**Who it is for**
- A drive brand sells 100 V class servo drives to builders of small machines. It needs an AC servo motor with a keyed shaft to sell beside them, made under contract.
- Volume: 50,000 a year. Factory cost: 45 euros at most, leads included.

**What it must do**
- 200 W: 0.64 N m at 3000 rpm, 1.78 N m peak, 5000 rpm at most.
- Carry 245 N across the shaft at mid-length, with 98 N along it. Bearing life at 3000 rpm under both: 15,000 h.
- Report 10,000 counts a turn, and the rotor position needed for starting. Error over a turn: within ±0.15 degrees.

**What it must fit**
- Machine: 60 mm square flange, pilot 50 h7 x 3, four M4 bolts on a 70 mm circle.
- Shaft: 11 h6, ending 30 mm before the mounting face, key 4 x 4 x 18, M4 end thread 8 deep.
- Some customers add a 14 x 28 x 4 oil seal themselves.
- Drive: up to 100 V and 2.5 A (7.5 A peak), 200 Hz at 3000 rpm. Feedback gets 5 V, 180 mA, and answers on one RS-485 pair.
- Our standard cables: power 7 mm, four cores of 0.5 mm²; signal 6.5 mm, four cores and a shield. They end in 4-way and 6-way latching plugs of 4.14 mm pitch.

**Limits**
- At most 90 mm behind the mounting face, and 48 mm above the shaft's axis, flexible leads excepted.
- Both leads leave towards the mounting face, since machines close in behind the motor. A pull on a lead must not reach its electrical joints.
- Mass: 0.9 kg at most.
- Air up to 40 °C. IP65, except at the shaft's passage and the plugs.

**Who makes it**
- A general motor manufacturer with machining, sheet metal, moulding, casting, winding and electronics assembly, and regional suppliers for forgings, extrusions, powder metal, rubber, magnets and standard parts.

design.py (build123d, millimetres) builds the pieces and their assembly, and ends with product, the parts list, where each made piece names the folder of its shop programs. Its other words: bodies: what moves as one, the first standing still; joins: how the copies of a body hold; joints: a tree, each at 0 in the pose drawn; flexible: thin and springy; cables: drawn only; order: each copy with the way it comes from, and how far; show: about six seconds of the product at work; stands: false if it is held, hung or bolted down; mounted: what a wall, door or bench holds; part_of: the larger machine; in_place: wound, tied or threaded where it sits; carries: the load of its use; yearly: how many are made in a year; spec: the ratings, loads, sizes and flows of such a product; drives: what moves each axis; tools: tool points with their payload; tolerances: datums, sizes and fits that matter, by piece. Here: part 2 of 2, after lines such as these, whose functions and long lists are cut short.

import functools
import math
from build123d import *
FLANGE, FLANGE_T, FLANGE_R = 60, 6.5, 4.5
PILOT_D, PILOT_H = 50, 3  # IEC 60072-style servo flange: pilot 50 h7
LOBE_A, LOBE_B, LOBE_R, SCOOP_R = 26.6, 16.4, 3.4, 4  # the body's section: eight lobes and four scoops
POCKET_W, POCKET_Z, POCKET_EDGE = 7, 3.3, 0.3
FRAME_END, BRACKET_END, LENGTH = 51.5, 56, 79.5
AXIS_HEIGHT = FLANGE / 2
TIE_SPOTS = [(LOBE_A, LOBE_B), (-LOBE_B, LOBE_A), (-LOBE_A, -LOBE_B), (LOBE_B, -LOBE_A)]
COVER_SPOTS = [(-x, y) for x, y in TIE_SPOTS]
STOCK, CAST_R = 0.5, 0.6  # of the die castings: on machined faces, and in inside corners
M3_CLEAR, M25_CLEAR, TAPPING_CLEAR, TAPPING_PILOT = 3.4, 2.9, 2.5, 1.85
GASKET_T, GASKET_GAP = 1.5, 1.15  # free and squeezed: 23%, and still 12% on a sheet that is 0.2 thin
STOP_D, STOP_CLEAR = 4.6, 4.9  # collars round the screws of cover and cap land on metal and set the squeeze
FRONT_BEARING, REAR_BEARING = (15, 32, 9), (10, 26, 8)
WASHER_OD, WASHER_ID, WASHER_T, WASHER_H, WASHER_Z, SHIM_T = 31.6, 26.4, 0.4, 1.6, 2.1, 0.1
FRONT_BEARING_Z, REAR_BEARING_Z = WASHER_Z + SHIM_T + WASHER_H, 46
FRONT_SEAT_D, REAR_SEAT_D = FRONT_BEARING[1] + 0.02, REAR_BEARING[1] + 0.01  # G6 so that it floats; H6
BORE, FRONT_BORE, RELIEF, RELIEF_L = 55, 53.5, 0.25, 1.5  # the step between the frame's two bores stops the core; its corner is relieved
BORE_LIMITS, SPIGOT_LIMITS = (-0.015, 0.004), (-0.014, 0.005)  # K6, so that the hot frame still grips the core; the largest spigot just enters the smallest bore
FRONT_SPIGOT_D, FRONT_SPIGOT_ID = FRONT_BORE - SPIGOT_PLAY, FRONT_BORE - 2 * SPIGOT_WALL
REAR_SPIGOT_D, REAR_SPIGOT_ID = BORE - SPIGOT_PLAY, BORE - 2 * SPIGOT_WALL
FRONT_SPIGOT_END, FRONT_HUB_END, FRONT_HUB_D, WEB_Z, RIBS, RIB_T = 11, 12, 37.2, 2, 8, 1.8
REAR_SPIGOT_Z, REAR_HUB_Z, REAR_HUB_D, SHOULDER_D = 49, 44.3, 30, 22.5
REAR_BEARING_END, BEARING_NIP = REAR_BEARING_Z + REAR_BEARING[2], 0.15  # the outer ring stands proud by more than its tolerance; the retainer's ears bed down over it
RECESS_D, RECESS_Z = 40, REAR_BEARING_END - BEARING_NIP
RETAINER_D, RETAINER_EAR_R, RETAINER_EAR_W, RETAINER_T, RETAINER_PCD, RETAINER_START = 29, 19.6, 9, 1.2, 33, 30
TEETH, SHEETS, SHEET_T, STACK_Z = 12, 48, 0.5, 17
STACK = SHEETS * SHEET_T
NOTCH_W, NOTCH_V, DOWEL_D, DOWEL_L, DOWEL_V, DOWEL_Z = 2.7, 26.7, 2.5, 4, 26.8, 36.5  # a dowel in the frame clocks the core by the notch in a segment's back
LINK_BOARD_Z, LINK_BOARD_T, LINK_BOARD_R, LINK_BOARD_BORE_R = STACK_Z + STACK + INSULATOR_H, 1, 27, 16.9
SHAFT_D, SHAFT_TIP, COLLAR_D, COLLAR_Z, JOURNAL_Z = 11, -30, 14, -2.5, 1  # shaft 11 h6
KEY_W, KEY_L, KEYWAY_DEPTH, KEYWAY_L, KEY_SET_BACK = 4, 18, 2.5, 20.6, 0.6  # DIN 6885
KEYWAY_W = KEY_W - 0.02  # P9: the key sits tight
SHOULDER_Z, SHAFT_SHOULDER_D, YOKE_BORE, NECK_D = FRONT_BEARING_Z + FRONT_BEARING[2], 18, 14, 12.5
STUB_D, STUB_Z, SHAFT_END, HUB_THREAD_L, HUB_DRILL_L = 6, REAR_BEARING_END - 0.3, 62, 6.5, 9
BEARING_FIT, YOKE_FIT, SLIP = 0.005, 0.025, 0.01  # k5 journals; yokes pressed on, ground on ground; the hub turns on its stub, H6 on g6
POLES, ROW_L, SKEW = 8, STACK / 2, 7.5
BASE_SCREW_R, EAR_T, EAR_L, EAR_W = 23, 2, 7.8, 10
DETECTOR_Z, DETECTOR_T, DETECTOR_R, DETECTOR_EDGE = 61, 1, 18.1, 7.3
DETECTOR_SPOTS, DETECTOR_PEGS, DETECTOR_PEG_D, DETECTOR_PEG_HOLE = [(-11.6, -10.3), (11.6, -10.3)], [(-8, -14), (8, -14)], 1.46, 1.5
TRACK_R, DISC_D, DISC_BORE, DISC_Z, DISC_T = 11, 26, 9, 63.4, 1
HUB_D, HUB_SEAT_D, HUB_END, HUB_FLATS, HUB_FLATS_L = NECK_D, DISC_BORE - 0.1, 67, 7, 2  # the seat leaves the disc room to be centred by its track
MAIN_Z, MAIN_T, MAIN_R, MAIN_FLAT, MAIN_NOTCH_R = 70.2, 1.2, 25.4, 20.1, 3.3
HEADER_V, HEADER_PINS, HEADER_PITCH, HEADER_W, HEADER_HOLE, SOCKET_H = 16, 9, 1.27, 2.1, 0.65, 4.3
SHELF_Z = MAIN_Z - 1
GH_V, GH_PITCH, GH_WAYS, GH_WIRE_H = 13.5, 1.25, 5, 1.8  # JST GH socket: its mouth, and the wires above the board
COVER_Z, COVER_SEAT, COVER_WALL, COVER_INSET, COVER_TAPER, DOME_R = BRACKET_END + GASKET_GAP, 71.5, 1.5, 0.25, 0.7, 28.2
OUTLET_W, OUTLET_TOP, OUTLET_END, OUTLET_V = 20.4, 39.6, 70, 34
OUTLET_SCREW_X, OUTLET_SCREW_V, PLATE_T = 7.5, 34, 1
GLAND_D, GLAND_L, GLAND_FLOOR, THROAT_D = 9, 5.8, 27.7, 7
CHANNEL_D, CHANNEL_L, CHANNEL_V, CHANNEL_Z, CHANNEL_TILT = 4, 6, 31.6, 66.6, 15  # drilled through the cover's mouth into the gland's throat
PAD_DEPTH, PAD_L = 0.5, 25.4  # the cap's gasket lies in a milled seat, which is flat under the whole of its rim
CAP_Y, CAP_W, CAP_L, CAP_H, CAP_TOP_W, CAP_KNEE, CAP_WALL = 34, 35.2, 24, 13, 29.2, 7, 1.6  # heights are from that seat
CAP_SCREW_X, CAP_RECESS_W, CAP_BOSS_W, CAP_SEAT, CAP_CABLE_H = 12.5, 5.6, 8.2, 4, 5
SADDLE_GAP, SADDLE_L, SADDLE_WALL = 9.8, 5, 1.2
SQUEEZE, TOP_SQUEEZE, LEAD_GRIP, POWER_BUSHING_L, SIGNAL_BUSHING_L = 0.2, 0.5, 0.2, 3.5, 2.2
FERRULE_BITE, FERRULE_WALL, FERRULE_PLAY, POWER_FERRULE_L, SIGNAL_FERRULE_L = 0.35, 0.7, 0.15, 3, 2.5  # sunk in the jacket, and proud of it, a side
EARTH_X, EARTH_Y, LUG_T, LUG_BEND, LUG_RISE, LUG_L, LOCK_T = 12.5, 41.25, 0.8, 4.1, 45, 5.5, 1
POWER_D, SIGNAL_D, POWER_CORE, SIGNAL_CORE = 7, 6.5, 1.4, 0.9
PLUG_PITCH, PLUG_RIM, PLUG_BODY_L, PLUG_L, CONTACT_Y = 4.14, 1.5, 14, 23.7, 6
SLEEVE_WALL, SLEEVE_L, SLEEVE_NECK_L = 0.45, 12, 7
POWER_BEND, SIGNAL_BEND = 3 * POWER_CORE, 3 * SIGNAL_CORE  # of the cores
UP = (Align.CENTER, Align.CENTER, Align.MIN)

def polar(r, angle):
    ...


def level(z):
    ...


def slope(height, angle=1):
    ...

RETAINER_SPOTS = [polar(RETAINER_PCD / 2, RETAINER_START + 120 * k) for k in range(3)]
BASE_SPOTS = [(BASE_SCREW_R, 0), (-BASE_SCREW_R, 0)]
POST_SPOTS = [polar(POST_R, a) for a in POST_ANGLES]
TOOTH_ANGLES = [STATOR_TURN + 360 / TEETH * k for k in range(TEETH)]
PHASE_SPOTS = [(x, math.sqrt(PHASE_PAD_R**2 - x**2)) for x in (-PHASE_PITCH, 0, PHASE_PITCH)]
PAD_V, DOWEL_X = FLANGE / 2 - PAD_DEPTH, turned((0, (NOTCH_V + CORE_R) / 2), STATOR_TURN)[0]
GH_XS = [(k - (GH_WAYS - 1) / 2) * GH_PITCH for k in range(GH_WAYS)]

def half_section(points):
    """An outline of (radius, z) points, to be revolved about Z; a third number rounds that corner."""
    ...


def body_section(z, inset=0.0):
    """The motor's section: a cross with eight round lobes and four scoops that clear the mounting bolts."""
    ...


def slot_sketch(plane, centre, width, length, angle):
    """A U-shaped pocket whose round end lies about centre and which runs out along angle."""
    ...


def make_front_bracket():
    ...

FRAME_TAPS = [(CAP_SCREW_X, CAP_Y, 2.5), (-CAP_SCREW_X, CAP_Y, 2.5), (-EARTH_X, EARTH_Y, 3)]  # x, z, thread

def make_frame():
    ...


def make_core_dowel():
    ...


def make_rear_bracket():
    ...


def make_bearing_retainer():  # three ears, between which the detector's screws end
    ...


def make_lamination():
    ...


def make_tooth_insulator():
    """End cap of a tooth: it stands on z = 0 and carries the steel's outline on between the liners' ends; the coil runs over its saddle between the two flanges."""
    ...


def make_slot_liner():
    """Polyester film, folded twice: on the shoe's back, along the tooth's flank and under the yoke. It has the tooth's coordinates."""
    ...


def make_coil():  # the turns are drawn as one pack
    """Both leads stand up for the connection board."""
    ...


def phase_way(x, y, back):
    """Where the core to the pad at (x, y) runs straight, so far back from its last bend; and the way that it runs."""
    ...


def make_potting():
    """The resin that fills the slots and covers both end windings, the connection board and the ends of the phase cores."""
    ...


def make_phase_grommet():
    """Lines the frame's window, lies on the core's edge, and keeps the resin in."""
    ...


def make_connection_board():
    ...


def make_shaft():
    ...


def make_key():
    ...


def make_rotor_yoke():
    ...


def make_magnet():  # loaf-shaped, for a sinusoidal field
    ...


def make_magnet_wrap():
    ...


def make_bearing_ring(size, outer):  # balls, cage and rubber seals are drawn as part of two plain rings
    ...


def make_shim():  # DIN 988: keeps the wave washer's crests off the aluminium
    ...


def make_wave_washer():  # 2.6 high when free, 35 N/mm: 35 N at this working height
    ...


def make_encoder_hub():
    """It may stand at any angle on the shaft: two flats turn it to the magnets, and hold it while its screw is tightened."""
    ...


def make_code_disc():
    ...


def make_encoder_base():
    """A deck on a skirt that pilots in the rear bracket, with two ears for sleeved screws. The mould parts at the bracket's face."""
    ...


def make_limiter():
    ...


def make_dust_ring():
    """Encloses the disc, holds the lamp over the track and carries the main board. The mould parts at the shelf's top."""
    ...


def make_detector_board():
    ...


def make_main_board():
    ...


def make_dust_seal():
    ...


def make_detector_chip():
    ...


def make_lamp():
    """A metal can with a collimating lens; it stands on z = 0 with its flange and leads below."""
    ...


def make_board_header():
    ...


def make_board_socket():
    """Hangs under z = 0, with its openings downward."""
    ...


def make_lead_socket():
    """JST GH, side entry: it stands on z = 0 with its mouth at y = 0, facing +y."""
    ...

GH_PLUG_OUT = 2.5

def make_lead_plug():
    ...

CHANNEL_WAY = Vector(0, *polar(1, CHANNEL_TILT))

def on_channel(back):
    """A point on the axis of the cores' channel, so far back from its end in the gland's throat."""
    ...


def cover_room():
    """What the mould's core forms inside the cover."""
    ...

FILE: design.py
def cover_moulding():
    with BuildPart() as cover:
        loft([body_section(COVER_Z, COVER_INSET), body_section(COVER_SEAT, COVER_INSET + COVER_TAPER)], ruled=True)
        with Locations((0, 0, COVER_SEAT)):
            Cone(DOME_R, DOME_R - 0.15, LENGTH - COVER_SEAT, align=UP)
        fillet(cover.faces().sort_by(Axis.Z)[-1].edges(), 2)
        with BuildPart() as outlet:
            with BuildSketch(level(COVER_Z)):
                with Locations((0, OUTLET_TOP)):
                    RectangleRounded(OUTLET_W, OUTLET_TOP - LOBE_A, 1, align=(Align.CENTER, Align.MAX))
            extrude(amount=OUTLET_END - COVER_Z, taper=1)
            fillet(outlet.faces().sort_by(Axis.Z)[-1].edges(), 0.6)
        with BuildSketch(level(OUTLET_END)):  # the outlet's cheeks are cored from behind
            with Locations((-7, 34.2), (7, 34.2)):
                RectangleRounded(2.8, 7, 0.8)
        extrude(amount=-5.4, taper=1, mode=Mode.SUBTRACT)
        add(cover_room(), mode=Mode.SUBTRACT)
        with Locations(*[(x, y, COVER_Z) for x, y in TIE_SPOTS]):
            Cone(M3_CLEAR / 2 + 0.1, M25_CLEAR / 2 - 0.1, COVER_SEAT - COVER_WALL - COVER_Z, align=UP, mode=Mode.SUBTRACT)
        with Locations(*[(x, y, BRACKET_END) for x, y in COVER_SPOTS]):
            Cylinder(STOP_D / 2, GASKET_GAP, align=UP)
            Cone(M25_CLEAR / 2 + 0.05, M25_CLEAR / 2 - 0.08, COVER_SEAT - BRACKET_END, align=UP, mode=Mode.SUBTRACT)
    return cover.part


def make_encoder_cover():
    with BuildPart() as cover:
        add(cover_moulding())
        with Locations(Plane(origin=on_channel(CHANNEL_L), z_dir=CHANNEL_WAY)):
            Cylinder(CHANNEL_D / 2, CHANNEL_L, align=UP, mode=Mode.SUBTRACT)
    return cover.part


def make_cover_gasket():
    with BuildPart() as gasket:
        extrude(body_section(0, 0.2), amount=GASKET_T)
        Hole(LOBE_A + 0.2)
        with Locations(*TIE_SPOTS):
            Hole(M3_CLEAR / 2)
        for x, y in COVER_SPOTS:  # it seals on the inner side of the cover's stops
            extrude(slot_sketch(Plane.XY, (x, y), STOP_CLEAR, 5, math.degrees(math.atan2(math.copysign(1, y), math.copysign(1, x)))), amount=GASKET_T, mode=Mode.SUBTRACT)
    return gasket.part


def make_signal_bushing():  # drawn larger than its room, so that it seals on gland and lead
    with BuildPart() as bushing:
        Cylinder(GLAND_D / 2 + SQUEEZE, SIGNAL_BUSHING_L, align=UP)
        Hole(SIGNAL_D / 2 - LEAD_GRIP)
        chamfer(bushing.edges().filter_by(GeomType.CIRCLE), 0.3)
    return bushing.part


def make_ferrule(lead, length):  # as crimped: it sinks into the jacket, and is wider than the lead's way out
    with BuildPart() as ferrule:
        with BuildSketch():
            RegularPolygon(lead / 2 + FERRULE_WALL, 6, major_radius=False)
            Circle(lead / 2 + FERRULE_WALL + 0.4, mode=Mode.INTERSECT)
            Circle(lead / 2 - FERRULE_BITE, mode=Mode.SUBTRACT)
        extrude(amount=length)
    return ferrule.part


PLATE_W, PLATE_FROM, PLATE_TO, PLATE_NOTCH, PLATE_R = 20.2, FLANGE / 2 + 0.3, OUTLET_TOP - 0.2, SIGNAL_D + 0.2, 0.8


def make_outlet_plate():  # shuts the ferrule into the gland, and takes a pull on the lead
    with BuildPart() as plate:
        with BuildSketch() as outline:
            with Locations((0, (PLATE_FROM + PLATE_TO) / 2)):
                Rectangle(PLATE_W, PLATE_TO - PLATE_FROM)
            add(slot_sketch(Plane.XY, (0, OUTLET_V), PLATE_NOTCH, 10, -90), mode=Mode.SUBTRACT)
            fillet(outline.vertices().filter_by(lambda v: v.Y < PLATE_FROM + 0.1 or v.Y > PLATE_TO - 0.1), PLATE_R)
            with Locations((-OUTLET_SCREW_X, OUTLET_SCREW_V), (OUTLET_SCREW_X, OUTLET_SCREW_V)):
                Circle(TAPPING_CLEAR / 2, mode=Mode.SUBTRACT)
        extrude(amount=PLATE_T)
    return plate.part


CAP_SPOTS = [((CAP_SCREW_X, 0), 0), ((-CAP_SCREW_X, 0), 180)]  # each screw, and the way its recess opens
BUSHING_Y = CAP_WALL - CAP_L / 2  # the saddle leaves the squeezed rubber room behind it
FERRULE_Y = BUSHING_Y + SADDLE_L + SADDLE_WALL
SADDLE_END = FERRULE_Y + POWER_FERRULE_L + 2 * FERRULE_PLAY + SADDLE_WALL


def cap_body(wall):
    """The cap's outside, or with a wall its inside; z = 0 is its seat on the frame, and the lead leaves toward -y."""
    rows = [(GASKET_GAP, CAP_W - 2 * slope(0)), (CAP_KNEE - 0.25 * wall, CAP_W - 2 * slope(CAP_KNEE)), (CAP_H - wall, CAP_TOP_W + 0.75 * wall)]
    with BuildPart() as body:
        for z, width in rows:
            with BuildSketch(level(z)):
                RectangleRounded(width - 2 * wall, CAP_L - 2 * (wall + slope(z - GASKET_GAP)), 0.8)
        loft(ruled=True)
        fillet(body.faces().sort_by(Axis.Z)[-1].edges(), 0.5)
    return body.part


def cap_notch():
    """The lead's way through the front wall and the saddle."""
    with BuildPart() as notch:
        with BuildSketch(Plane.XZ.offset(CAP_L / 2 + 1)):
            with BuildLine():
                r = POWER_D / 2 + 0.05
                ThreePointArc((-r, CAP_CABLE_H), (0, CAP_CABLE_H + r), (r, CAP_CABLE_H))
                Polyline((r, CAP_CABLE_H), (r + 0.15, GASKET_GAP), (-r - 0.15, GASKET_GAP), (-r, CAP_CABLE_H))
            make_face()
        extrude(amount=-(CAP_L / 2 + SADDLE_END + 2))
    return notch.part


def cap_room():
    """What the mould's core forms inside the cap."""
    with BuildPart() as room:
        add(cap_body(CAP_WALL))
        for spot, way in CAP_SPOTS:  # bosses round the screw recesses
            extrude(slot_sketch(level(GASKET_GAP), spot, CAP_BOSS_W, 10, way), amount=CAP_H, taper=-1, mode=Mode.SUBTRACT)
        with BuildPart(mode=Mode.SUBTRACT):  # saddle with two pockets: one for the bushing, and one that holds the ferrule against pull, push and twist
            ahead = (Align.CENTER, Align.MIN)
            with BuildSketch(level(GASKET_GAP)):
                with Locations((0, BUSHING_Y)):
                    RectangleRounded(SADDLE_GAP + 2 * SADDLE_WALL, 2 * (SADDLE_END - BUSHING_Y), 1.2)
            extrude(amount=CAP_H, taper=-0.6)
            with BuildSketch(level(GASKET_GAP)):
                with Locations((0, BUSHING_Y)):
                    Rectangle(SADDLE_GAP, 2 * SADDLE_L)
                with Locations((0, FERRULE_Y)):
                    RectangleRounded(POWER_D + 2 * (FERRULE_WALL + FERRULE_PLAY), POWER_FERRULE_L + 2 * FERRULE_PLAY, 0.25, align=ahead)
            extrude(amount=CAP_H, taper=0.6, mode=Mode.SUBTRACT)
        add(cap_notch())
    return room.part


def make_power_cap():
    with BuildPart() as cap:
        add(cap_body(0))
        add(cap_room(), mode=Mode.SUBTRACT)
        fillet([e for e in cap.edges().filter_by(Axis.Y).group_by(Axis.Z)[0] if abs(e.center().X) < POWER_D / 2 + 0.3 and e.center().Y < BUSHING_Y], 0.5)  # the notch's feet
        for spot, way in CAP_SPOTS:
            extrude(slot_sketch(level(CAP_SEAT), spot, CAP_RECESS_W - 0.2, 10, way), amount=CAP_H, taper=-1, mode=Mode.SUBTRACT)
            with Locations(spot):
                Cylinder(STOP_D / 2, GASKET_GAP, align=UP)
                Cone(M25_CLEAR / 2, M25_CLEAR / 2 + 0.06, CAP_SEAT, align=UP, mode=Mode.SUBTRACT)
    return cap.part


def make_cap_gasket():
    with BuildPart() as gasket:
        with BuildSketch():
            RectangleRounded(CAP_W + 0.8, CAP_L + 1, 1)
            with BuildSketch(mode=Mode.SUBTRACT):
                RectangleRounded(CAP_W - 2 * CAP_WALL, CAP_L - 2 * CAP_WALL, 0.8)
                for spot, way in CAP_SPOTS:
                    add(slot_sketch(Plane.XY, spot, CAP_BOSS_W, 10, way), mode=Mode.SUBTRACT)
                with GridLocations((CAP_W + SADDLE_GAP) / 2, 0, 2, 1):  # under the saddle, against the bushing's flanks
                    Rectangle((CAP_W - SADDLE_GAP) / 2, CAP_L, align=(Align.CENTER, Align.MAX), mode=Mode.SUBTRACT)
            with Locations(*[spot for spot, _ in CAP_SPOTS]):
                Circle(STOP_CLEAR / 2, mode=Mode.SUBTRACT)
        extrude(amount=GASKET_T)
    return gasket.part


def make_power_bushing():  # drawn larger than its room, so that it seals on saddle, frame and lead
    with BuildPart() as bushing:
        with BuildSketch() as section:
            with Locations((0, -SQUEEZE)):
                Rectangle(SADDLE_GAP + 2 * SQUEEZE, SQUEEZE + CAP_H - CAP_WALL + TOP_SQUEEZE, align=(Align.CENTER, Align.MIN))
            fillet(section.vertices(), 0.4)
            with Locations((0, CAP_CABLE_H)):
                Circle(POWER_D / 2 - LEAD_GRIP, mode=Mode.SUBTRACT)
        extrude(amount=POWER_BUSHING_L)
    return bushing.part


LUG_BARREL = Pos(LUG_BEND, 0, 0) * Rot(0, -LUG_RISE, 0) * Pos(LUG_L, 0, 1.5)  # the barrel's mouth; the core leaves along +x


def make_earth_lug():  # bent up, so that its core passes over the phase cores
    with BuildPart() as lug:
        with BuildSketch():
            Circle(5.5 / 2)
            Rectangle(LUG_BEND, 2.4, align=(Align.MIN, Align.CENTER))
            Circle(3.2 / 2, mode=Mode.SUBTRACT)
        extrude(amount=LUG_T)
        with Locations(Pos(LUG_BEND, 0, 0) * Rot(0, -LUG_RISE, 0)):
            Box(2, 2, LUG_T, align=(Align.MIN, Align.CENTER, Align.MIN))
        with BuildSketch(Plane(LUG_BARREL * Rot(0, 90, 0))):
            Circle(1.45)
            Circle(POWER_CORE / 2, mode=Mode.SUBTRACT)
        extrude(amount=1.5 - LUG_L)
    return lug.part


def make_lock_washer():  # DIN 7980, pressed flat
    with BuildPart() as washer:
        Cylinder(5.6 / 2, LOCK_T, align=UP)
        Hole(3.1 / 2)
        Box(5.6, 0.3, LOCK_T, align=(Align.MIN, Align.CENTER, Align.MIN), mode=Mode.SUBTRACT)
    return washer.part


LABEL_SIDE, LABEL_T = 25, 0.1


def make_heat_label():  # the warning triangle for a hot surface, with its tip along Y
    with BuildPart() as label:
        with BuildSketch() as outline:
            Polygon(*[polar(LABEL_SIDE / math.sqrt(3), a) for a in (90, 210, 330)], align=None)
            fillet(outline.vertices(), 1.5)
        extrude(amount=LABEL_T, dir=(0, 0, 1))
    return label.part


# ================================================================ Plugs and screws
def plug_ways(columns):
    """Each way's (x, z), the upper row first."""
    return [((k - (columns - 1) / 2) * PLUG_PITCH, z) for z in (PLUG_PITCH / 2, -PLUG_PITCH / 2) for k in range(columns)]


def make_plug(columns):  # the contacts' lances are left out
    """Two rows of ways; the wires enter at y = 0, the keyed silos point to +y, and the latch is on top."""
    wide, high, ways = columns * PLUG_PITCH + PLUG_RIM, 2 * PLUG_PITCH + PLUG_RIM, plug_ways(columns)
    with BuildPart() as plug:
        with BuildSketch(Plane.XZ):
            RectangleRounded(wide, high, 0.6)
        extrude(amount=-PLUG_BODY_L)
        with BuildSketch(Plane.XZ.offset(-PLUG_BODY_L)) as silos:
            with Locations(*ways):
                Rectangle(3.6, 3.6)
            chamfer([v for k, face in enumerate(silos.faces()) for v in face.vertices().group_by(Axis.Y)[k % 2]], 0.8)
        extrude(amount=PLUG_BODY_L - PLUG_L)
        with BuildSketch(Plane.XZ):
            with Locations(*ways):
                RectangleRounded(3.3, 3.3, 0.4)
        extrude(amount=1 - PLUG_BODY_L, mode=Mode.SUBTRACT)
        with BuildSketch(Plane.XZ.offset(-PLUG_BODY_L - 1)):
            with Locations(*ways):
                Circle(1.2)
        extrude(amount=-PLUG_L, mode=Mode.SUBTRACT)
        with BuildSketch(Plane.XZ):
            with Locations(*ways):
                Circle(1.4 / 2)
        extrude(amount=-PLUG_L, mode=Mode.SUBTRACT)
        # latch: thumb pad, root, beam and hook, between two guard ribs
        with BuildSketch(Plane.YZ):
            Polygon(*[(y, high / 2 + z) for y, z in ((5.5, 2.1), (11.5, 1.3), (11.5, 0), (13, 0), (13, 1.3), (18.5, 1.3), (18.5, 0.3), (19.5, 0.3), (22, 1.8), (22, 2.5), (13, 2.7), (5.5, 3.3))], align=None)
        extrude(amount=2.2, both=True)
        with Locations((-3.6, PLUG_BODY_L - 4.5, high / 2), (3.6, PLUG_BODY_L - 4.5, high / 2)):
            Box(0.9, 9, 0.9, align=UP)
    return plug.part


def make_contact(core):
    """Crimp barrel and pin, along +y from the barrel's mouth."""
    barrel = PLUG_BODY_L - 1 - CONTACT_Y
    with BuildPart() as contact:
        with BuildSketch():
            Polygon((core / 2, 0), (1.1, 0), (1.1, barrel), (0.7, barrel), (0.7, barrel + 8.5), (0.3, barrel + 9.2), (0, barrel + 9.2), (0, 3), (core / 2, 3), align=None)
        revolve(axis=Axis.Y)
    return contact.part


def make_sleeve(lead, neck):
    """Shrunk over the end of the lead's jacket, which lies at z = 0, and down on to its cores."""
    inside = [(lead / 2, -SLEEVE_L), (lead / 2, 0), (neck / 2, 2), (neck / 2, SLEEVE_NECK_L)]
    with BuildPart() as sleeve:
        revolve(half_section([*inside, *[(r + SLEEVE_WALL, z + 0.2 * (0 <= z <= 2)) for r, z in reversed(inside)]]), Axis.Z)
    return sleeve.part


def make_screw(d, length, head, high, socket=None, point=None):
    """A cap screw with a hexagon socket, or a pan head with a cross recess; point is the length of a tapping screw's tip."""
    tip, tip_r = (point, 0.2) if point else (0.12 * d, 0.38 * d)
    with BuildPart() as screw:
        revolve(half_section([(0, -length), (tip_r, -length), (d / 2, tip - length), (d / 2, 0), (head / 2, 0), (head / 2, high), (0, high)]), Axis.Z)
        fillet(screw.faces().sort_by(Axis.Z)[-1].edges(), 0.1 * high if socket else 0.5 * high)
        with BuildSketch(level(high)):
            if socket:
                RegularPolygon(socket / 2, 6, major_radius=False)
            else:
                Rectangle(0.5 * head, 0.12 * head)
                Rectangle(0.12 * head, 0.5 * head)
        extrude(amount=-0.55 * high, mode=Mode.SUBTRACT)
    return screw.part


# ================================================================ Places
MOTOR = Plane(origin=(0, 0, AXIS_HEIGHT), x_dir=(-1, 0, 0), z_dir=(0, 1, 0)).location
CAP = Pos(0, CAP_Y, FLANGE - PAD_DEPTH)
FLIP = Rot(0, 180, 0)
STACK_MIDDLE = STACK_Z + STACK / 2
FRONT_BEARING_MIDDLE, REAR_BEARING_MIDDLE, STUB_MIDDLE = FRONT_BEARING_Z + FRONT_BEARING[2] / 2, REAR_BEARING_Z + REAR_BEARING[2] / 2, (STUB_Z + SHAFT_END) / 2
TEETH_AT = [MOTOR * Pos(0, 0, STACK_MIDDLE) * Rot(0, 0, a) for a in TOOTH_ANGLES]
ROWS_AT = [MOTOR * Pos(0, 0, STACK_Z + k * ROW_L) * Rot(0, 0, (k - 0.5) * SKEW) for k in range(2)]
LUG = Pos(EARTH_X, EARTH_Y, FLANGE - PAD_DEPTH) * Rot(0, 0, 180)
LEAD_SOCKET = MOTOR * Pos(0, GH_V, MAIN_Z + MAIN_T)

POWER_RUN = [(-1.5, 12, 66), (-6.5, 3, 68), (-13.5, -7, 66.5), (-20.5, -16, 61.5), (-31, -24, 50.5), (-44, -30, 36.5), (-55.5, -33, 26), (-66, -31, 17.5), (-74.5, -24, 10.5), (-79.5, -14.5, 9)]
SIGNAL_RUN = [(-0.5, 50.5, 67), (-0.5, 49, 73.5), (-2, 42, 79), (-7, 33, 81), (-12, 22, 78.5), (-19.5, 8, 72.5), (-27, -4, 63.5), (-36.5, -9, 51), (-47.5, -7, 37), (-58.5, 2, 23), (-68, 15, 10.5), (-71.5, 28, 4), (-69, 44, 3.5)]
POWER_SLEEVE = Plane(origin=(-79, 6.5, 13), z_dir=(1.5, 10, 3.5)).location
SIGNAL_SLEEVE = Plane(origin=(-63.5, 70, 6.5), z_dir=(1, 10, 2)).location
POWER_PLUG = Pos(-74, 29, 30) * Rot(0, 0, -7) * Rot(18, -3, 0)
SIGNAL_PLUG = Pos(-69.5, 96, 7.5) * Rot(0, 0, 15)
POWER_NECK, SIGNAL_NECK = 3.8, 3.8
RED, WHITE, BLACK, GREEN, BLUE, VIOLET, GREY = "#c8324e", "#f2eeec", "#1c1a1a", "#3c7a40", "#8fb2e0", "#5a2c50", "#4a4a4a"
POWER_CORES = {WHITE: 0, RED: 1, GREEN: 2, BLACK: 3}  # colour: way; V, U, earth, W
SIGNAL_CORES = {VIOLET: 0, BLUE: 1, GREY: 3, BLACK: 4, WHITE: 5}  # /PS, PS, shield, 0 V, +5 V


def at(place, x=0.0, y=0.0, z=0.0):
    return [round(v, 2) for v in (place * Pos(x, y, z)).position]


def way(place, x=0.0, y=0.0, z=0.0):
    return [round(v, 3) for v in (place * Pos(x, y, z)).position - place.position]


def cable(d, finish, points, start, end):
    """A cable through points, with its direction at both ends; between them it follows its neighbours."""
    ways = [start, *[list((Vector(*c) - Vector(*b)).normalized() + (Vector(*b) - Vector(*a)).normalized()) for a, b, c in zip(points, points[1:], points[2:])], end]
    return {"d": d, "finish": finish, "through": [["stator", list(p), [round(v, 3) for v in Vector(*w).normalized()]] for p, w in zip(points, ways)]}


def plug_cores(cores, d, sleeve, plug, columns):
    """Each core from the jacket's end, through the sleeve's neck, into its contact."""
    wires = []
    for colour, number in cores.items():
        x, z = plug_ways(columns)[number]
        spread = Vector(*way(plug, x, 0, z)) * (0.34 if columns == 2 else 0.28)
        points = [list(Vector(*at(sleeve, z=along)) + spread) for along in (0, SLEEVE_NECK_L)] + [at(plug, x, along, z) for along in (0, CONTACT_Y + 1)]
        wires.append(cable(d, f"{colour} plastic", points, way(sleeve, z=1), way(plug, y=1)))
        wires[-1]["through"][1][2], wires[-1]["through"][2][2] = way(sleeve, z=1), way(plug, y=1)
    return wires


def lead(d, first, run, sleeve):
    wire = cable(d, "black rubber", [*first, *run, at(sleeve, z=-SLEEVE_L), at(sleeve)], (0, -1, 0), way(sleeve, z=1))
    wire["through"][1][2], wire["through"][-2][2] = [0, -1, 0], way(sleeve, z=1)
    return wire


JACKET_Y, SIGNAL_JACKET_Z = SADDLE_END + 1.8, COVER_Z + GLAND_L + 0.5
LOOP_V, LOOP_Z, LOOP_R, LOOP_END = 25.2, 76.8, 5.5, -9  # the service loop under the cover's dome


def core(d, colour, *runs):
    """A single core; each run is a place and its (point, direction) pairs."""
    return {"d": d, "finish": f"{colour} plastic", "through": [["stator", at(place, *p), way(place, *Vector(*w).normalized())] for place, rows in runs for p, w in rows]}


def phase_core(colour, x, y):
    return core(POWER_CORE, colour, (CAP, [((-x / 2, JACKET_Y, CAP_CABLE_H - 0.6), (0, 1, 0))]),
                (MOTOR, [phase_way(x, y, POWER_BEND), phase_way(x, y, 0), ((x, y, LINK_BOARD_Z), (0, 0, 1))]))


def earth_core():
    """It loops through the back of the cap with 30 mm to spare, so that it is the last core to go taut."""
    rear, top, far = EARTH_Y - CAP_Y + 1, CAP_H - CAP_WALL - POWER_CORE / 2 - 0.3, 1 - EARTH_X
    low, turn = top - 2 * POWER_BEND, far + POWER_BEND - 2
    return core(POWER_CORE, GREEN,
                (CAP, [((0, JACKET_Y, CAP_CABLE_H + 1), (0, 1, 0)), ((-4, rear - 1.5, CAP_CABLE_H - 0.5), (-2, 1, -1.4)), ((turn - 0.5, rear, low), (-1, 0, 0)),
                       ((turn - 0.5 - POWER_BEND, rear, top - POWER_BEND), (0, 0, 1)), ((turn - 0.5, rear, top), (1, 0, 0)), ((-3, rear - 0.5, top), (1, 0, 0))]),
                (LUG * LUG_BARREL, [((0, 0, 0), (-1, 0, 0)), ((-2, 0, 0), (-1, 0, 0))]))


def signal_core(colour, x):
    """Down the channel, back past the main board, and once round above it: 100 mm and more, which lets the cover lie beside the motor while the plug is worked."""
    o, bend, mouth, wire = x / GH_PITCH, SIGNAL_BEND, GH_V + GH_PLUG_OUT, MAIN_Z + MAIN_T + GH_WIRE_H
    down, up, back, side, row = (0, -1, 0), (0, 1, 0), (0, 0, 1), 0.55 * o, 0.42 if round(o) % 2 else -0.42  # two rows in the channel
    return core(SIGNAL_CORE, colour, (MOTOR, [
        ((side, OUTLET_V + row, SIGNAL_JACKET_Z), back), *[(on_channel(along) + (side, 0, row), -CHANNEL_WAY) for along in (1, CHANNEL_L - 2)], ((o, LOOP_V, CHANNEL_Z + bend), back),
        ((o, LOOP_V, LOOP_Z - bend), back), ((o, LOOP_V - bend, LOOP_Z), down), ((o, LOOP_END, LOOP_Z), down),
        ((-LOOP_R, LOOP_END - LOOP_R - o, LOOP_Z - 0.5), (-1, 0, 0)), ((-2 * LOOP_R - o, LOOP_END, LOOP_Z - 1), up), ((-2 * LOOP_R - x, mouth + 0.5, wire + 0.6), up),
        ((-LOOP_R, mouth + 0.5 + LOOP_R + x, wire + 0.2), (1, 0, 0)), ((x, mouth + 0.5, wire), down), ((x, mouth - 1, wire), down)]))


if __name__ == "__main__":
    lamination, insulator, liner, coil, magnet, yoke = make_lamination(), make_tooth_insulator(), make_slot_liner(), make_coil(), make_magnet(), make_rotor_yoke()
    tie_screw, cover_screw = make_screw(3, 55, 5.5, 3, socket=2.5), make_screw(2.5, 20, 4.5, 2.5, socket=2)
    pan_screw, cap_screw, limiter = make_screw(2.5, 6, 5, 2.1), make_screw(2.5, 8, 5, 2.1), make_limiter()
    short_screw, board_screw = make_screw(2.2, 6.5, 4.2, 1.8, point=1.76), make_screw(2.2, 13, 4.2, 1.8, point=1.76)
    power_contact, signal_contact = make_contact(POWER_CORE), make_contact(SIGNAL_CORE)
    assembly = Compound(children=[
        MOTOR * make_frame(),  # Frame-1

        MOTOR * Pos(DOWEL_X, DOWEL_V, DOWEL_Z) * Rot(-90, 0, 0) * make_core_dowel(),  # Core dowel-1
        MOTOR * make_front_bracket(),  # Front bracket-1
        MOTOR * make_rear_bracket(),  # Rear bracket-1
        *[MOTOR * Pos(x, y, POCKET_Z) * FLIP * tie_screw for x, y in TIE_SPOTS],  # Tie screw
        *[tooth * Pos(0, 0, k * SHEET_T - STACK / 2) * lamination for tooth in TEETH_AT for k in range(SHEETS)],  # Lamination
        *[tooth * end * Pos(0, 0, STACK / 2) * insulator for tooth in TEETH_AT for end in (Pos(), FLIP)],  # Tooth insulator
        *[tooth * side * liner for tooth in TEETH_AT for side in (Pos(), FLIP)],  # Slot liner
        *[tooth * coil for tooth in TEETH_AT],  # Coil
        MOTOR * Pos(0, 0, LINK_BOARD_Z) * make_connection_board(),  # Connection board-1
        MOTOR * Pos(0, 0, STACK_MIDDLE) * make_potting(),  # Potting-1
        MOTOR * make_phase_grommet(),  # Phase grommet-1
        MOTOR * make_shaft(),  # Shaft-1
        MOTOR * Pos(0, SHAFT_D / 2 - KEYWAY_DEPTH, SHAFT_TIP + KEY_SET_BACK) * make_key(),  # Key-1
        *[row * yoke for row in ROWS_AT],  # Rotor yoke
        *[row * Rot(0, 0, 360 / POLES * k) * magnet for row in ROWS_AT for k in range(POLES)],  # Magnet
        MOTOR * Pos(0, 0, STACK_Z) * make_magnet_wrap(),  # Magnet wrap-1
        MOTOR * Pos(0, 0, WASHER_Z) * make_shim(),  # Shim-1
        MOTOR * Pos(0, 0, WASHER_Z + SHIM_T) * make_wave_washer(),  # Wave washer-1
        MOTOR * Pos(0, 0, FRONT_BEARING_Z) * make_bearing_ring(FRONT_BEARING, False),  # Front bearing inner ring-1
        MOTOR * Pos(0, 0, FRONT_BEARING_Z) * make_bearing_ring(FRONT_BEARING, True),  # Front bearing outer ring-1
        MOTOR * Pos(0, 0, REAR_BEARING_Z) * make_bearing_ring(REAR_BEARING, False),  # Rear bearing inner ring-1
        MOTOR * Pos(0, 0, REAR_BEARING_Z) * make_bearing_ring(REAR_BEARING, True),  # Rear bearing outer ring-1
        MOTOR * Pos(0, 0, REAR_BEARING_END) * make_bearing_retainer(),  # Bearing retainer-1
        *[MOTOR * Pos(x, y, REAR_BEARING_END + RETAINER_T) * pan_screw for x, y in RETAINER_SPOTS],  # Retainer screw
        MOTOR * make_encoder_base(),  # Encoder base-1
        *[MOTOR * Pos(x, y, BRACKET_END) * limiter for x, y in BASE_SPOTS],  # Limiter
        *[MOTOR * Pos(x, y, BRACKET_END + EAR_T) * pan_screw for x, y in BASE_SPOTS],  # Base screw
        MOTOR * Pos(0, 0, DETECTOR_Z) * make_detector_board(),  # Detector board-1
        MOTOR * Pos(0, -TRACK_R, DETECTOR_Z + DETECTOR_T) * make_detector_chip(),  # Detector chip-1
        MOTOR * Pos(0, -HEADER_V, DETECTOR_Z + DETECTOR_T) * make_board_header(),  # Board header-1
        *[MOTOR * Pos(x, y, DETECTOR_Z + DETECTOR_T) * short_screw for x, y in DETECTOR_SPOTS],  # Detector screw
        MOTOR * make_encoder_hub(),  # Encoder hub-1
        MOTOR * Pos(0, 0, DISC_Z) * make_code_disc(),  # Code disc-1
        MOTOR * Pos(0, 0, HUB_END) * make_screw(3, 10, 5.5, 3, socket=2.5),  # Hub screw-1
        MOTOR * make_dust_ring(),  # Dust ring-1
        MOTOR * Pos(0, -TRACK_R, SHELF_Z) * FLIP * make_lamp(),  # Infrared lamp-1
        MOTOR * Pos(0, 0, MAIN_Z) * make_main_board(),  # Main board-1
        MOTOR * Pos(0, 0, MAIN_Z + MAIN_T) * make_dust_seal(),  # Dust seal-1
        MOTOR * Pos(0, -HEADER_V, MAIN_Z) * make_board_socket(),  # Board socket-1
        LEAD_SOCKET * make_lead_socket(),  # Lead socket-1
        LEAD_SOCKET * make_lead_plug(),  # Lead plug-1
        *[MOTOR * Pos(x, y, MAIN_Z + MAIN_T) * board_screw for x, y in POST_SPOTS],  # Board screw
        MOTOR * Pos(0, 0, BRACKET_END) * make_cover_gasket(),  # Cover gasket-1
        MOTOR * make_encoder_cover(),  # Encoder cover-1
        MOTOR * Pos(0, OUTLET_V, COVER_Z + GLAND_L - SIGNAL_BUSHING_L) * make_signal_bushing(),  # Signal bushing-1
        MOTOR * Pos(0, OUTLET_V, COVER_Z) * make_ferrule(SIGNAL_D, SIGNAL_FERRULE_L),  # Signal ferrule-1
        MOTOR * Pos(0, 0, COVER_Z - PLATE_T) * make_outlet_plate(),  # Outlet plate-1
        *[MOTOR * Pos(x, OUTLET_SCREW_V, COVER_Z - PLATE_T) * FLIP * short_screw for x in (-OUTLET_SCREW_X, OUTLET_SCREW_X)],  # Outlet screw
        *[MOTOR * Pos(x, y, COVER_SEAT) * cover_screw for x, y in COVER_SPOTS],  # Cover screw
        LUG * make_earth_lug(),  # Earth lug-1
        LUG * Pos(0, 0, LUG_T) * make_lock_washer(),  # Lock washer-1
        LUG * Pos(0, 0, LUG_T + LOCK_T) * make_screw(3, 5, 5.6, 2.4),  # Earth screw-1
        CAP * make_cap_gasket(),  # Cap gasket-1
        CAP * Pos(0, BUSHING_Y + POWER_BUSHING_L) * Rot(90, 0, 0) * make_power_bushing(),  # Power bushing-1
        CAP * Pos(0, FERRULE_Y + FERRULE_PLAY, CAP_CABLE_H) * Rot(-90, 0, 90) * make_ferrule(POWER_D, POWER_FERRULE_L),  # Power ferrule-1
        CAP * make_power_cap(),  # Power cap-1
        *[CAP * Pos(*spot, CAP_SEAT) * cap_screw for spot, _ in CAP_SPOTS],  # Cap screw
        MOTOR * Pos(-FLANGE / 2, 0, STACK_MIDDLE) * Rot(0, -90, 0) * make_heat_label(),  # Heat label-1
        POWER_SLEEVE * make_sleeve(POWER_D, POWER_NECK),  # Power sleeve-1
        POWER_PLUG * make_plug(2),  # Power plug-1
        *[POWER_PLUG * Pos(x, CONTACT_Y, z) * power_contact for x, z in plug_ways(2)],  # Power contact
        SIGNAL_SLEEVE * make_sleeve(SIGNAL_D, SIGNAL_NECK),  # Signal sleeve-1
        SIGNAL_PLUG * make_plug(3),  # Signal plug-1
        *[SIGNAL_PLUG * Pos(plug_ways(3)[k][0], CONTACT_Y, plug_ways(3)[k][1]) * signal_contact for k in SIGNAL_CORES.values()],  # Signal contact
    ])


def copies(name, count, first=0):
    return [f"{name}-{first + k + 1}" for k in range(count)]


def tapped(d, pitch, start, end):
    return {"male": False, "d": d, "pitch": pitch, "from": list(start), "to": list(end)}


def fit(d, z, under, over, nominal=None):
    """The round face of diameter d at level z, with its limits on the nominal size, or else on d."""
    return {"at": [d / 2, 0, z], "size": [round((nominal or d) + limit - d, 3) for limit in (under, over)]}


def put(names, source, travel):
    return {"put": [names] if isinstance(names, str) else names, "from": list(source), "travel": travel}


FRONT, BACK, ABOVE = (0, -1, 0), (0, 1, 0), (0, 0, 1)


def wound_tooth(n):
    """Stack, insulate and wind one segment."""
    sheets, caps, liners = copies("Lamination", SHEETS, n * SHEETS), copies("Tooth insulator", 2, 2 * n), copies("Slot liner", 2, 2 * n)
    return {"group": f"tooth {n + 1}", "steps": [
        {"put": sheets[:1]}, *[put(sheet, BACK, 4) for sheet in sheets[1:]],
        put(liners[0], way(TEETH_AT[n], x=1), 10), put(liners[1], way(TEETH_AT[n], x=-1), 10),
        put(caps[0], BACK, 8), put(caps[1], FRONT, 8),
        {"put": [f"Coil-{n + 1}"], "in_place": "wound"}]}


def tooth_joins(n):
    sheets = copies("Lamination", SHEETS, n * SHEETS)
    beside = copies("Lamination", SHEETS, (n + 1) % TEETH * SHEETS)
    return [*[[a, b, "glue"] for a, b in zip(sheets, sheets[1:])],  # bonding varnish
            [sheets[0], beside[0], "weld"], [sheets[-1], beside[-1], "weld"],  # a laser tacks each joint of the ring at both ends
            [sheets[0], "Potting-1", "glue"], [f"Coil-{n + 1}", "Potting-1", "glue"], [f"Coil-{n + 1}", "Connection board-1", "solder"],
            *[[cap, "Potting-1", "glue"] for cap in copies("Tooth insulator", 2, 2 * n)]]


POWER_PLUG_NAME = "Mini-Universal MATE-N-LOK plug, 4 ways, with crimp pins, 600 V 9 A"
SIGNAL_PLUG_NAME = "Mini-Universal MATE-N-LOK plug, 6 ways, with crimp pins"
LEAD_CONNECTOR = "JST GH connector pair, 5 ways, 1.25 mm pitch, latching, 1 A, to 105 C"
BOARD_CONNECTOR = "board-to-board header and socket 1x9, 1.27 mm pitch, 8.2 mm stack"
BLACK_PBT = {"material": "PBT-GF30 V0", "finish": "#1d1c1f plastic"}

product = {
    "name": "AC servo motor, 200 W, 3000 rpm, 60 mm flange, keyed shaft",
    "yearly": 50000,
    "part_of": "servo axis of a machine",
    "stands": False,
    "mounted": ["Front bracket-1"],
    "pieces": {
        "Frame": {"folder": "frame", "material": "aluminium 6063-T6", "finish": "#cfccca paint",
                  "threads": [tapped(d, {2.5: 0.45, 3: 0.5}[d], (x, PAD_V, z), (x, math.sqrt((BORE / 2) ** 2 - x**2), z)) for x, z, d in FRAME_TAPS]},
        "Core dowel": {"bought": "ISO2338 2.5x4"},
        "Front bracket": {"folder": "front_bracket", "material": "aluminium A380", "finish": "aluminium"},
        "Rear bracket": {"folder": "rear_bracket", "material": "aluminium A380", "finish": "aluminium",
                         "threads": [*[tapped(3, 0.5, (x, y, BRACKET_END), (x, y, FRAME_END)) for x, y in TIE_SPOTS],
                                     *[tapped(2.5, 0.45, (x, y, BRACKET_END), (x, y, FRAME_END)) for x, y in COVER_SPOTS],
                                     *[tapped(2.5, 0.45, (x, y, RECESS_Z), (x, y, REAR_SPIGOT_Z)) for x, y in RETAINER_SPOTS],
                                     *[tapped(2.5, 0.45, (x, y, BRACKET_END), (x, y, FRAME_END - STOCK)) for x, y in BASE_SPOTS]]},
        "Tie screw": {"bought": "ISO4762 M3x55", "finish": "blackened steel"},
        "Lamination": {"folder": "lamination", "material": "electrical steel M400-50A", "finish": "steel"},
        "Tooth insulator": {"folder": "tooth_insulator", "material": "PBT-GF30 V0", "finish": "#e8e0c8 plastic"},
        "Slot liner": {"folder": "slot_liner", "material": "PET", "finish": "white plastic"},
        "Coil": {"bought": "enamelled copper wire 0.5, grade 2, 3.9 m: winding of 54 turns, 0.34 ohm", "material": "copper", "finish": "copper", "grams": 6.9},
        "Connection board": {"folder": "connection_board", "material": "FR4", "finish": "green"},
        "Potting": {"bought": "epoxy potting resin, mineral-filled, class F", "material": "epoxy resin", "finish": "#6b4a2a plastic", "grams": 25},
        "Phase grommet": {"folder": "phase_grommet", "material": "silicone", "finish": "#d9d6d2 plastic"},
        "Shaft": {"folder": "shaft", "material": "steel C45", "finish": "bright steel"},
        "Key": {"bought": "square-ended parallel key DIN6885 B 4 x 4 x 18, steel C45", "material": "steel C45", "finish": "bright steel", "grams": 2.2},
        "Rotor yoke": {"folder": "rotor_yoke", "material": "sintered steel", "finish": "steel"},
        "Magnet": {"bought": "neodymium rotor magnet N42SH, loaf 8.6 x 3 x 12, nickel-plated", "material": "neodymium", "finish": "nickel", "grams": 1.85},
        "Magnet wrap": {"bought": "glass-fibre banding tape with epoxy, 0.15 thick", "material": "glass fibre", "finish": "#d8cf9e plastic", "grams": 0.6},
        "Shim": {"bought": "shim ring DIN 988, 22 x 32 x 0.1", "material": "spring steel", "finish": "bright steel", "grams": 0.33},
        "Wave washer": {"bought": "wave spring washer for bearing 6201, 31.6 x 26.4 x 0.4, 35 N", "material": "spring steel", "finish": "bright steel", "grams": 0.744, "flexible": True},
        "Front bearing inner ring": {"bought": "BEARING 6002", "finish": "blackened steel"},
        "Front bearing outer ring": {"bought": "BEARING 6002"},
        "Rear bearing inner ring": {"bought": "BEARING 6000"},
        "Rear bearing outer ring": {"bought": "BEARING 6000"},
        "Bearing retainer": {"folder": "bearing_retainer", "material": "galvanised steel DX51D", "finish": "zinc steel"},
        "Retainer screw": {"bought": "ISO7045 M2.5x6"},
        "Encoder base": {"folder": "encoder_base", **BLACK_PBT},
        "Limiter": {"bought": "compression limiter for plastics, knurled brass, 4.5 x 3.2 x 2", "material": "brass", "finish": "brass", "grams": 0.13},
        "Base screw": {"bought": "ISO7045 M2.5x6"},
        "Detector board": {"folder": "detector_board", "material": "FR4", "finish": "green"},
        "Detector chip": {"bought": "phased-array optical encoder sensor, 1250 lines doubled to 2500 pulses, index, UVW and lamp control, optoQFN32, 5 V, to 120 C", "material": "glass", "finish": "#303848 plastic", "grams": 0.07},
        "Board header": {"bought": BOARD_CONNECTOR, "material": "brass", "finish": "black plastic", "grams": 0.2},
        "Detector screw": {"bought": "TAPPING 2.2x6.5"},
        "Encoder hub": {"folder": "encoder_hub", "material": "brass C360", "finish": "brass"},
        "Code disc": {"bought": "glass code disc 26 x 9 x 1, 1250 lines, index and 8-pole commutation tracks", "material": "glass", "finish": "clear", "grams": 1.2},
        "Hub screw": {"bought": "ISO4762 M3x10"},
        "Dust ring": {"folder": "dust_ring", **BLACK_PBT},
        "Infrared lamp": {"bought": "point-source infrared LED for encoders, TO-46 with collimating lens, 850 nm, 50 mA, to 125 C", "material": "steel", "finish": "nickel", "grams": 0.3},
        "Main board": {"folder": "main_board", "material": "FR4", "finish": "green"},
        "Dust seal": {"bought": "self-adhesive polyester dot 14 x 0.2, to 150 C", "material": "PET", "finish": "black plastic", "grams": 0.04},
        "Board socket": {"bought": BOARD_CONNECTOR, "material": "phosphor bronze", "finish": "black plastic", "grams": 0.15},
        "Lead socket": {"bought": LEAD_CONNECTOR, "material": "PA6", "finish": "#eee6d0 plastic", "grams": 0.2},
        "Lead plug": {"bought": LEAD_CONNECTOR, "material": "PA6", "finish": "white plastic", "grams": 0.15},
        "Board screw": {"bought": "TAPPING 2.2x13"},
        "Cover gasket": {"folder": "cover_gasket", "material": "rubber NBR", "finish": "black rubber"},
        "Encoder cover": {"folder": "encoder_cover", "material": "PBT-GF30 V0", "finish": "#2e2b2c plastic"},
        "Signal bushing": {"folder": "signal_bushing", "material": "rubber NBR", "finish": "black rubber"},
        "Signal ferrule": {"bought": "crimp ferrule for 6.5 mm cable, tinned copper, 2.5 long, hexagon-crimped", "material": "copper", "finish": "tin", "grams": 0.6},
        "Outlet plate": {"folder": "outlet_plate", "material": "steel DC01", "finish": "blackened steel"},
        "Outlet screw": {"bought": "TAPPING 2.2x6.5", "finish": "blackened steel"},
        "Cover screw": {"bought": "ISO4762 M2.5x20", "finish": "blackened steel"},
        "Earth lug": {"bought": "bare ring terminal 0.75 mm2, M3, bent 45 degrees", "material": "copper", "finish": "tin", "grams": 0.3},
        "Lock washer": {"bought": "spring lock washer M3, DIN 7980, 3.1 x 5.6 x 1", "material": "spring steel", "finish": "zinc steel", "grams": 0.13},
        "Earth screw": {"bought": "ISO7045 M3x5"},  # its hole opens on the core, so it ends inside the frame's wall
        "Cap gasket": {"folder": "cap_gasket", "material": "silicone", "finish": "#d9d6d2 plastic"},
        "Power bushing": {"folder": "power_bushing", "material": "rubber NBR", "finish": "black rubber"},
        "Power ferrule": {"bought": "crimp ferrule for 7 mm cable, tinned copper, 3 long, hexagon-crimped", "material": "copper", "finish": "tin", "grams": 0.8},
        "Power cap": {"folder": "power_cap", **BLACK_PBT},
        "Cap screw": {"bought": "ISO7045 M2.5x8", "finish": "blackened steel"},
        "Heat label": {"bought": "self-adhesive polyester hot-surface label, ISO 7010 W017, side 25, to 150 C", "material": "PET", "finish": "#f2c200 plastic", "grams": 0.04},
        "Power sleeve": {"bought": "heat-shrink sleeve 9.5 / 3.2, polyolefin", "material": "polyolefin", "finish": "black rubber", "grams": 0.25},
        "Power plug": {"bought": POWER_PLUG_NAME, "material": "PA6", "finish": "#ecdcb8 plastic", "grams": 1.3},
        "Power contact": {"bought": POWER_PLUG_NAME, "material": "brass C260", "finish": "tin", "grams": 0.2},
        "Signal sleeve": {"bought": "heat-shrink sleeve 9.5 / 3.2, polyolefin", "material": "polyolefin", "finish": "black rubber", "grams": 0.25},
        "Signal plug": {"bought": SIGNAL_PLUG_NAME, "material": "PA6", "finish": "#ecdcb8 plastic", "grams": 1.8},
        "Signal contact": {"bought": SIGNAL_PLUG_NAME, "material": "brass C260", "finish": "gold", "grams": 0.2},
    },
    "tolerances": {  # classes by ISO 286
        "Shaft": {"datums": [[(FRONT_BEARING[0] + BEARING_FIT) / 2, 0, FRONT_BEARING_MIDDLE], [(FRONT_BEARING[0] + SHAFT_SHOULDER_D) / 4, 0, SHOULDER_Z],
                             [0, SHAFT_D / 2 - KEYWAY_DEPTH, SHAFT_TIP + KEY_L / 2]], "features": [
            {"at": [SHAFT_D / 2, 0, SHAFT_TIP / 2], "size": "h6", "position": 0.02, "ra": 0.8},  # drive end
            *[{"at": [side * KEYWAY_W / 2, (SHAFT_D - KEYWAY_DEPTH) / 2, SHAFT_TIP + KEY_L / 2], "place": 0.015} for side in (1, -1)],  # the keyway's flanks
            fit(FRONT_BEARING[0] + BEARING_FIT, FRONT_BEARING_MIDDLE, 0.001, 0.009, FRONT_BEARING[0]),  # k5
            fit(YOKE_BORE + YOKE_FIT, STACK_MIDDLE, -0.004, 0.004),  # js5
            fit(REAR_BEARING[0] + BEARING_FIT, REAR_BEARING_MIDDLE, 0.001, 0.007, REAR_BEARING[0]),  # k5
            fit(STUB_D - SLIP, STUB_MIDDLE, -0.012, -0.004, STUB_D)]},  # g6
        "Front bracket": {"features": [
            {"at": [PILOT_D / 2, 0, -PILOT_H / 2], "size": "h7", "ra": 1.6},  # pilot
            fit(FRONT_SEAT_D, FRONT_BEARING_MIDDLE, 0.009, 0.025, FRONT_BEARING[1]),  # G6
            fit(FRONT_SPIGOT_D, (FLANGE_T + FRONT_SPIGOT_END) / 2, *SPIGOT_LIMITS)]},
        "Rear bracket": {"features": [
            fit(REAR_SEAT_D, REAR_BEARING_MIDDLE, 0, 0.014, REAR_BEARING[1]),  # H6, opened by 0.001 for the lathe
            fit(REAR_SPIGOT_D, (REAR_SPIGOT_Z + FRAME_END) / 2, *SPIGOT_LIMITS)]},
        "Frame": {"features": [fit(BORE, STACK_MIDDLE, *BORE_LIMITS), fit(FRONT_BORE, (FLANGE_T + STACK_Z) / 2, *BORE_LIMITS)]},
        "Encoder hub": {"features": [fit(STUB_D, STUB_MIDDLE, 0, 0.009)]},  # H6, opened by 0.001 for the lathe
    },
    "bodies": {
        "stator": ["Frame-1"],
        "rotor": ["Shaft-1", "Key-1", *copies("Rotor yoke", 2), *copies("Magnet", 2 * POLES), "Magnet wrap-1", "Front bearing inner ring-1", "Rear bearing inner ring-1",
                  "Encoder hub-1", "Code disc-1", "Hub screw-1"],
    },
    "joints": [{"name": "shaft", "type": "hinge", "on": "stator", "moves": "rotor", "at": at(MOTOR), "axis": list(FRONT)}],
    # With warm magnets, 0.146 mWb a tooth and 216 turns a phase give 0.67 N m at 2.5 A and 58 V, and 1.89 N m at 7.5 A, before some 0.02 of iron
    "drives": [{"joint": "shaft", "by": ["Coil-1", "Magnet-1"], "rated": 0.64, "peak": 1.78, "speed": 5000 * 6, "brake": False}],
    "tools": [{"on": "Shaft-1", "at": at(MOTOR, z=SHAFT_TIP / 2), "payload_kg": 25}],
    "carries": [{"on": ["Shaft-1"], "newtons": 245}],
    "joins": [
        *[join for n in range(TEETH) for join in tooth_joins(n)],
        ["Potting-1", "Frame-1", "glue"],
        *[[yoke, "Shaft-1", "press"] for yoke in copies("Rotor yoke", 2)],
        *[[name, f"Rotor yoke-{k // POLES + 1}", "glue"] for k, name in enumerate(copies("Magnet", 2 * POLES))],
        *[["Magnet wrap-1", name, "glue"] for name in copies("Magnet", 2 * POLES)],
        ["Core dowel-1", "Frame-1", "press"],
        *[[name, "Encoder base-1", "press"] for name in copies("Limiter", 2)],
        ["Dust seal-1", "Main board-1", "glue"],
        ["Heat label-1", "Frame-1", "glue"],
        ["Key-1", "Shaft-1", "press"],  # tight between the keyway's two flanks, not all round
        ["Front bearing inner ring-1", "Shaft-1", "press"],
        ["Rear bearing inner ring-1", "Shaft-1", "press"],
        ["Code disc-1", "Encoder hub-1", "glue"],
        # Machine screws other than the earth screw go in with sealing threadlocker, and the frame's ends get flange sealant; neither is drawn
        ["Detector chip-1", "Detector board-1", "solder"],
        ["Board header-1", "Detector board-1", "solder"],
        ["Board socket-1", "Main board-1", "solder"],
        ["Lead socket-1", "Main board-1", "solder"],
        ["Infrared lamp-1", "Main board-1", "solder"],
    ],
    # Rails: the 100 V class drive's inverter (bus 141 V) gives three phases of up to 100 V, 2.5 A (7.5 A peak), on the power plug (U red, V white, W black,
    # 0.5 mm2), which reach the connection board and its star of 3 x 4 coils. They take 58 V at the rated point, 79 V for peak torque at 3000 rpm, and
    # 91 V for rated torque at 5000 rpm. The green core earths the frame. The drive's 5 V, 180 mA at most, comes on the signal plug (white, black) and
    # reaches the main board's socket; it feeds the detector, which regulates the lamp, and through a regulator (3.3 V, 45 mA) the processor, its clock
    # and the RS-485 driver, whose pair (light blue, violet) returns the position. The shield (grey) ends on the board's RC link.
    # There is no brake, fan or thermal sensor; the stop circuit is the drive's contactor, and its breaker and overload trip guard the winding.
    # Cores are crimped in their contacts and soldered at the connection board; inside a jacket they aren't drawn
    "cables": [
        lead(POWER_D, [at(CAP, 0, JACKET_Y, CAP_CABLE_H), at(CAP, 0, -CAP_L / 2 - 0.5, CAP_CABLE_H)], POWER_RUN, POWER_SLEEVE),
        *plug_cores(POWER_CORES, POWER_CORE, POWER_SLEEVE, POWER_PLUG, 2),
        *[phase_core(colour, *spot) for colour, spot in zip((RED, WHITE, BLACK), PHASE_SPOTS)],
        earth_core(),
        lead(SIGNAL_D, [at(MOTOR, 0, OUTLET_V, SIGNAL_JACKET_Z), at(MOTOR, 0, OUTLET_V, COVER_Z - PLATE_T)], SIGNAL_RUN, SIGNAL_SLEEVE),
        *plug_cores(SIGNAL_CORES, SIGNAL_CORE, SIGNAL_SLEEVE, SIGNAL_PLUG, 3),
        *[signal_core(colour, x) for colour, x in zip((GREY, VIOLET, BLUE, BLACK, WHITE), GH_XS)],
    ],
    # Each lead comes with its bushing threaded on and its ferrule crimped.
    "order": [
        {"put": ["Frame-1"]},
        put("Core dowel-1", ABOVE, 8),
        {"group": "stator", "steps": [  # the ring is closed round a mandrel in its bore, and welded
            step for n in range(TEETH) for step in (wound_tooth(n), put(f"@tooth {n + 1}", BACK, 40) if n else {"put": ["@tooth 1"]})]},
        put("@stator", BACK, 45),  # with the frame at 180 C, over the dowel and down to the step
        put("Phase grommet-1", ABOVE, 8),
        # The phase cores are fed through the grommet and out of the frame's open back, soldered to the board there, and drawn back as it goes in.
        put("Connection board-1", BACK, 15),
        {"put": ["Potting-1"], "in_place": "poured"},  # masking plugs keep the resin out of the frame's three tapped holes
        {"group": "rear end", "steps": [
            {"put": ["Rear bracket-1"]},
            put(["Rear bearing inner ring-1", "Rear bearing outer ring-1"], BACK, 15),
            put("Bearing retainer-1", BACK, 10),
            put(copies("Retainer screw", 3), BACK, 12)]},
        put("@rear end", BACK, 15),  # until the tie screws are in, the motor stands on this bracket, in a nest that lines up its flats with the frame's
        {"group": "rotor", "steps": [
            {"put": ["Shaft-1"]},
            *[put(yoke, BACK, 50) for yoke in copies("Rotor yoke", 2)],  # a stepped nest on the magnets' beds sets the skew
            *[put(name, way(ROWS_AT[k // POLES] * Rot(0, 0, 360 / POLES * k), x=1), 8) for k, name in enumerate(copies("Magnet", 2 * POLES))],
            {"put": ["Magnet wrap-1"], "in_place": "wound"},
            put(["Front bearing inner ring-1", "Front bearing outer ring-1"], FRONT, 50)]},
        put("@rotor", FRONT, 65),  # a sleeve through the retainer backs the rear inner ring
        {"group": "front end", "steps": [{"put": ["Front bracket-1"]}, put("Shim-1", BACK, 15), put("Wave washer-1", BACK, 15)]},  # the seat centres both, and its grease keeps them in
        put("@front end", FRONT, 50),
        put(copies("Tie screw", 4), FRONT, 65),
        {"group": "base", "steps": [{"put": ["Encoder base-1"]}, put(copies("Limiter", 2), BACK, 12)]},
        put("@base", BACK, 15),
        put(copies("Base screw", 2), BACK, 15),
        {"group": "detector", "steps": [{"put": ["Detector board-1"]}, put("Detector chip-1", BACK, 6), put("Board header-1", BACK, 6)]},
        put("@detector", BACK, 12),
        put(copies("Detector screw", 2), BACK, 12),
        # On a spindle under a microscope the disc's track is centred to the hub's bore within 0.005, and the glue is cured by light.
        {"group": "disc", "steps": [{"put": ["Encoder hub-1"]}, put("Code disc-1", BACK, 8)]},
        put("@disc", BACK, 20),
        put("Dust ring-1", BACK, 15),
        {"group": "main board", "steps": [{"put": ["Main board-1"]}, put("Lead socket-1", BACK, 6), put("Board socket-1", FRONT, 8), put("Infrared lamp-1", FRONT, 8)]},
        put("@main board", BACK, 12),
        put(copies("Board screw", 3), BACK, 20),
        put("Cover gasket-1", BACK, 25),
        # The lead's cores go through gland and channel, and their contacts then click into the lead plug.
        {"group": "cover", "steps": [{"put": ["Encoder cover-1"]}, put("Signal bushing-1", FRONT, 12), put("Signal ferrule-1", FRONT, 8), put("Outlet plate-1", ABOVE, 12),
                                     put(copies("Outlet screw", 2), FRONT, 12)]},
        put("Lead plug-1", ABOVE, 8),  # the cover lies beside the motor, on the service loop
        # Phasing, with the encoder lit: direct current from U to V and W holds the rotor, the hub is turned to the U track's edge, and its screw is locked.
        put("Hub screw-1", BACK, 20),
        put("Dust seal-1", BACK, 8),
        put("@cover", BACK, 30),
        put(copies("Cover screw", 4), BACK, 30),
        put("Cap gasket-1", ABOVE, 10),
        put("Earth lug-1", ABOVE, 10),
        put("Lock washer-1", ABOVE, 10),
        put("Earth screw-1", ABOVE, 12),
        put(["Power bushing-1", "Power ferrule-1"], ABOVE, 12),
        put("Power cap-1", ABOVE, 20),
        put(copies("Cap screw", 2), ABOVE, 22),
        put("Power sleeve-1", way(POWER_SLEEVE, z=1), 20),
        put(["Power plug-1", *copies("Power contact", 4)], way(POWER_PLUG, y=1), 20),
        put("Signal sleeve-1", way(SIGNAL_SLEEVE, z=1), 20),
        put(["Signal plug-1", *copies("Signal contact", 5)], ABOVE, 20),
        put("Key-1", ABOVE, 10),
        put("Heat label-1", (1, 0, 0), 8),
    ],
    "show": [{"move": {"shaft": 90}, "seconds": 0.8}, {"move": {"shaft": 180}, "seconds": 0.8}, {"move": {"shaft": 1080}, "seconds": 2.4}, {"move": {"shaft": 0}, "seconds": 2}],
    # IP65 holds for the body, not for the shaft's passage and the plugs
    "spec": {"grams": 800, "volts": 100, "watts": 200, "ip": 65, "mates": [["Front bracket-1", "PCD 70"], ["Shaft-1", "M4"]],
             "loads": [{"on": "Shaft-1", "newtons": 245, "way": [0, 0, -1], "at": at(MOTOR, z=SHAFT_TIP / 2)}, {"on": "Shaft-1", "newtons": 98, "way": list(BACK), "at": at(MOTOR, z=SHAFT_TIP)},
                       {"joint": "shaft", "newton_metres": 1.78}]},
}
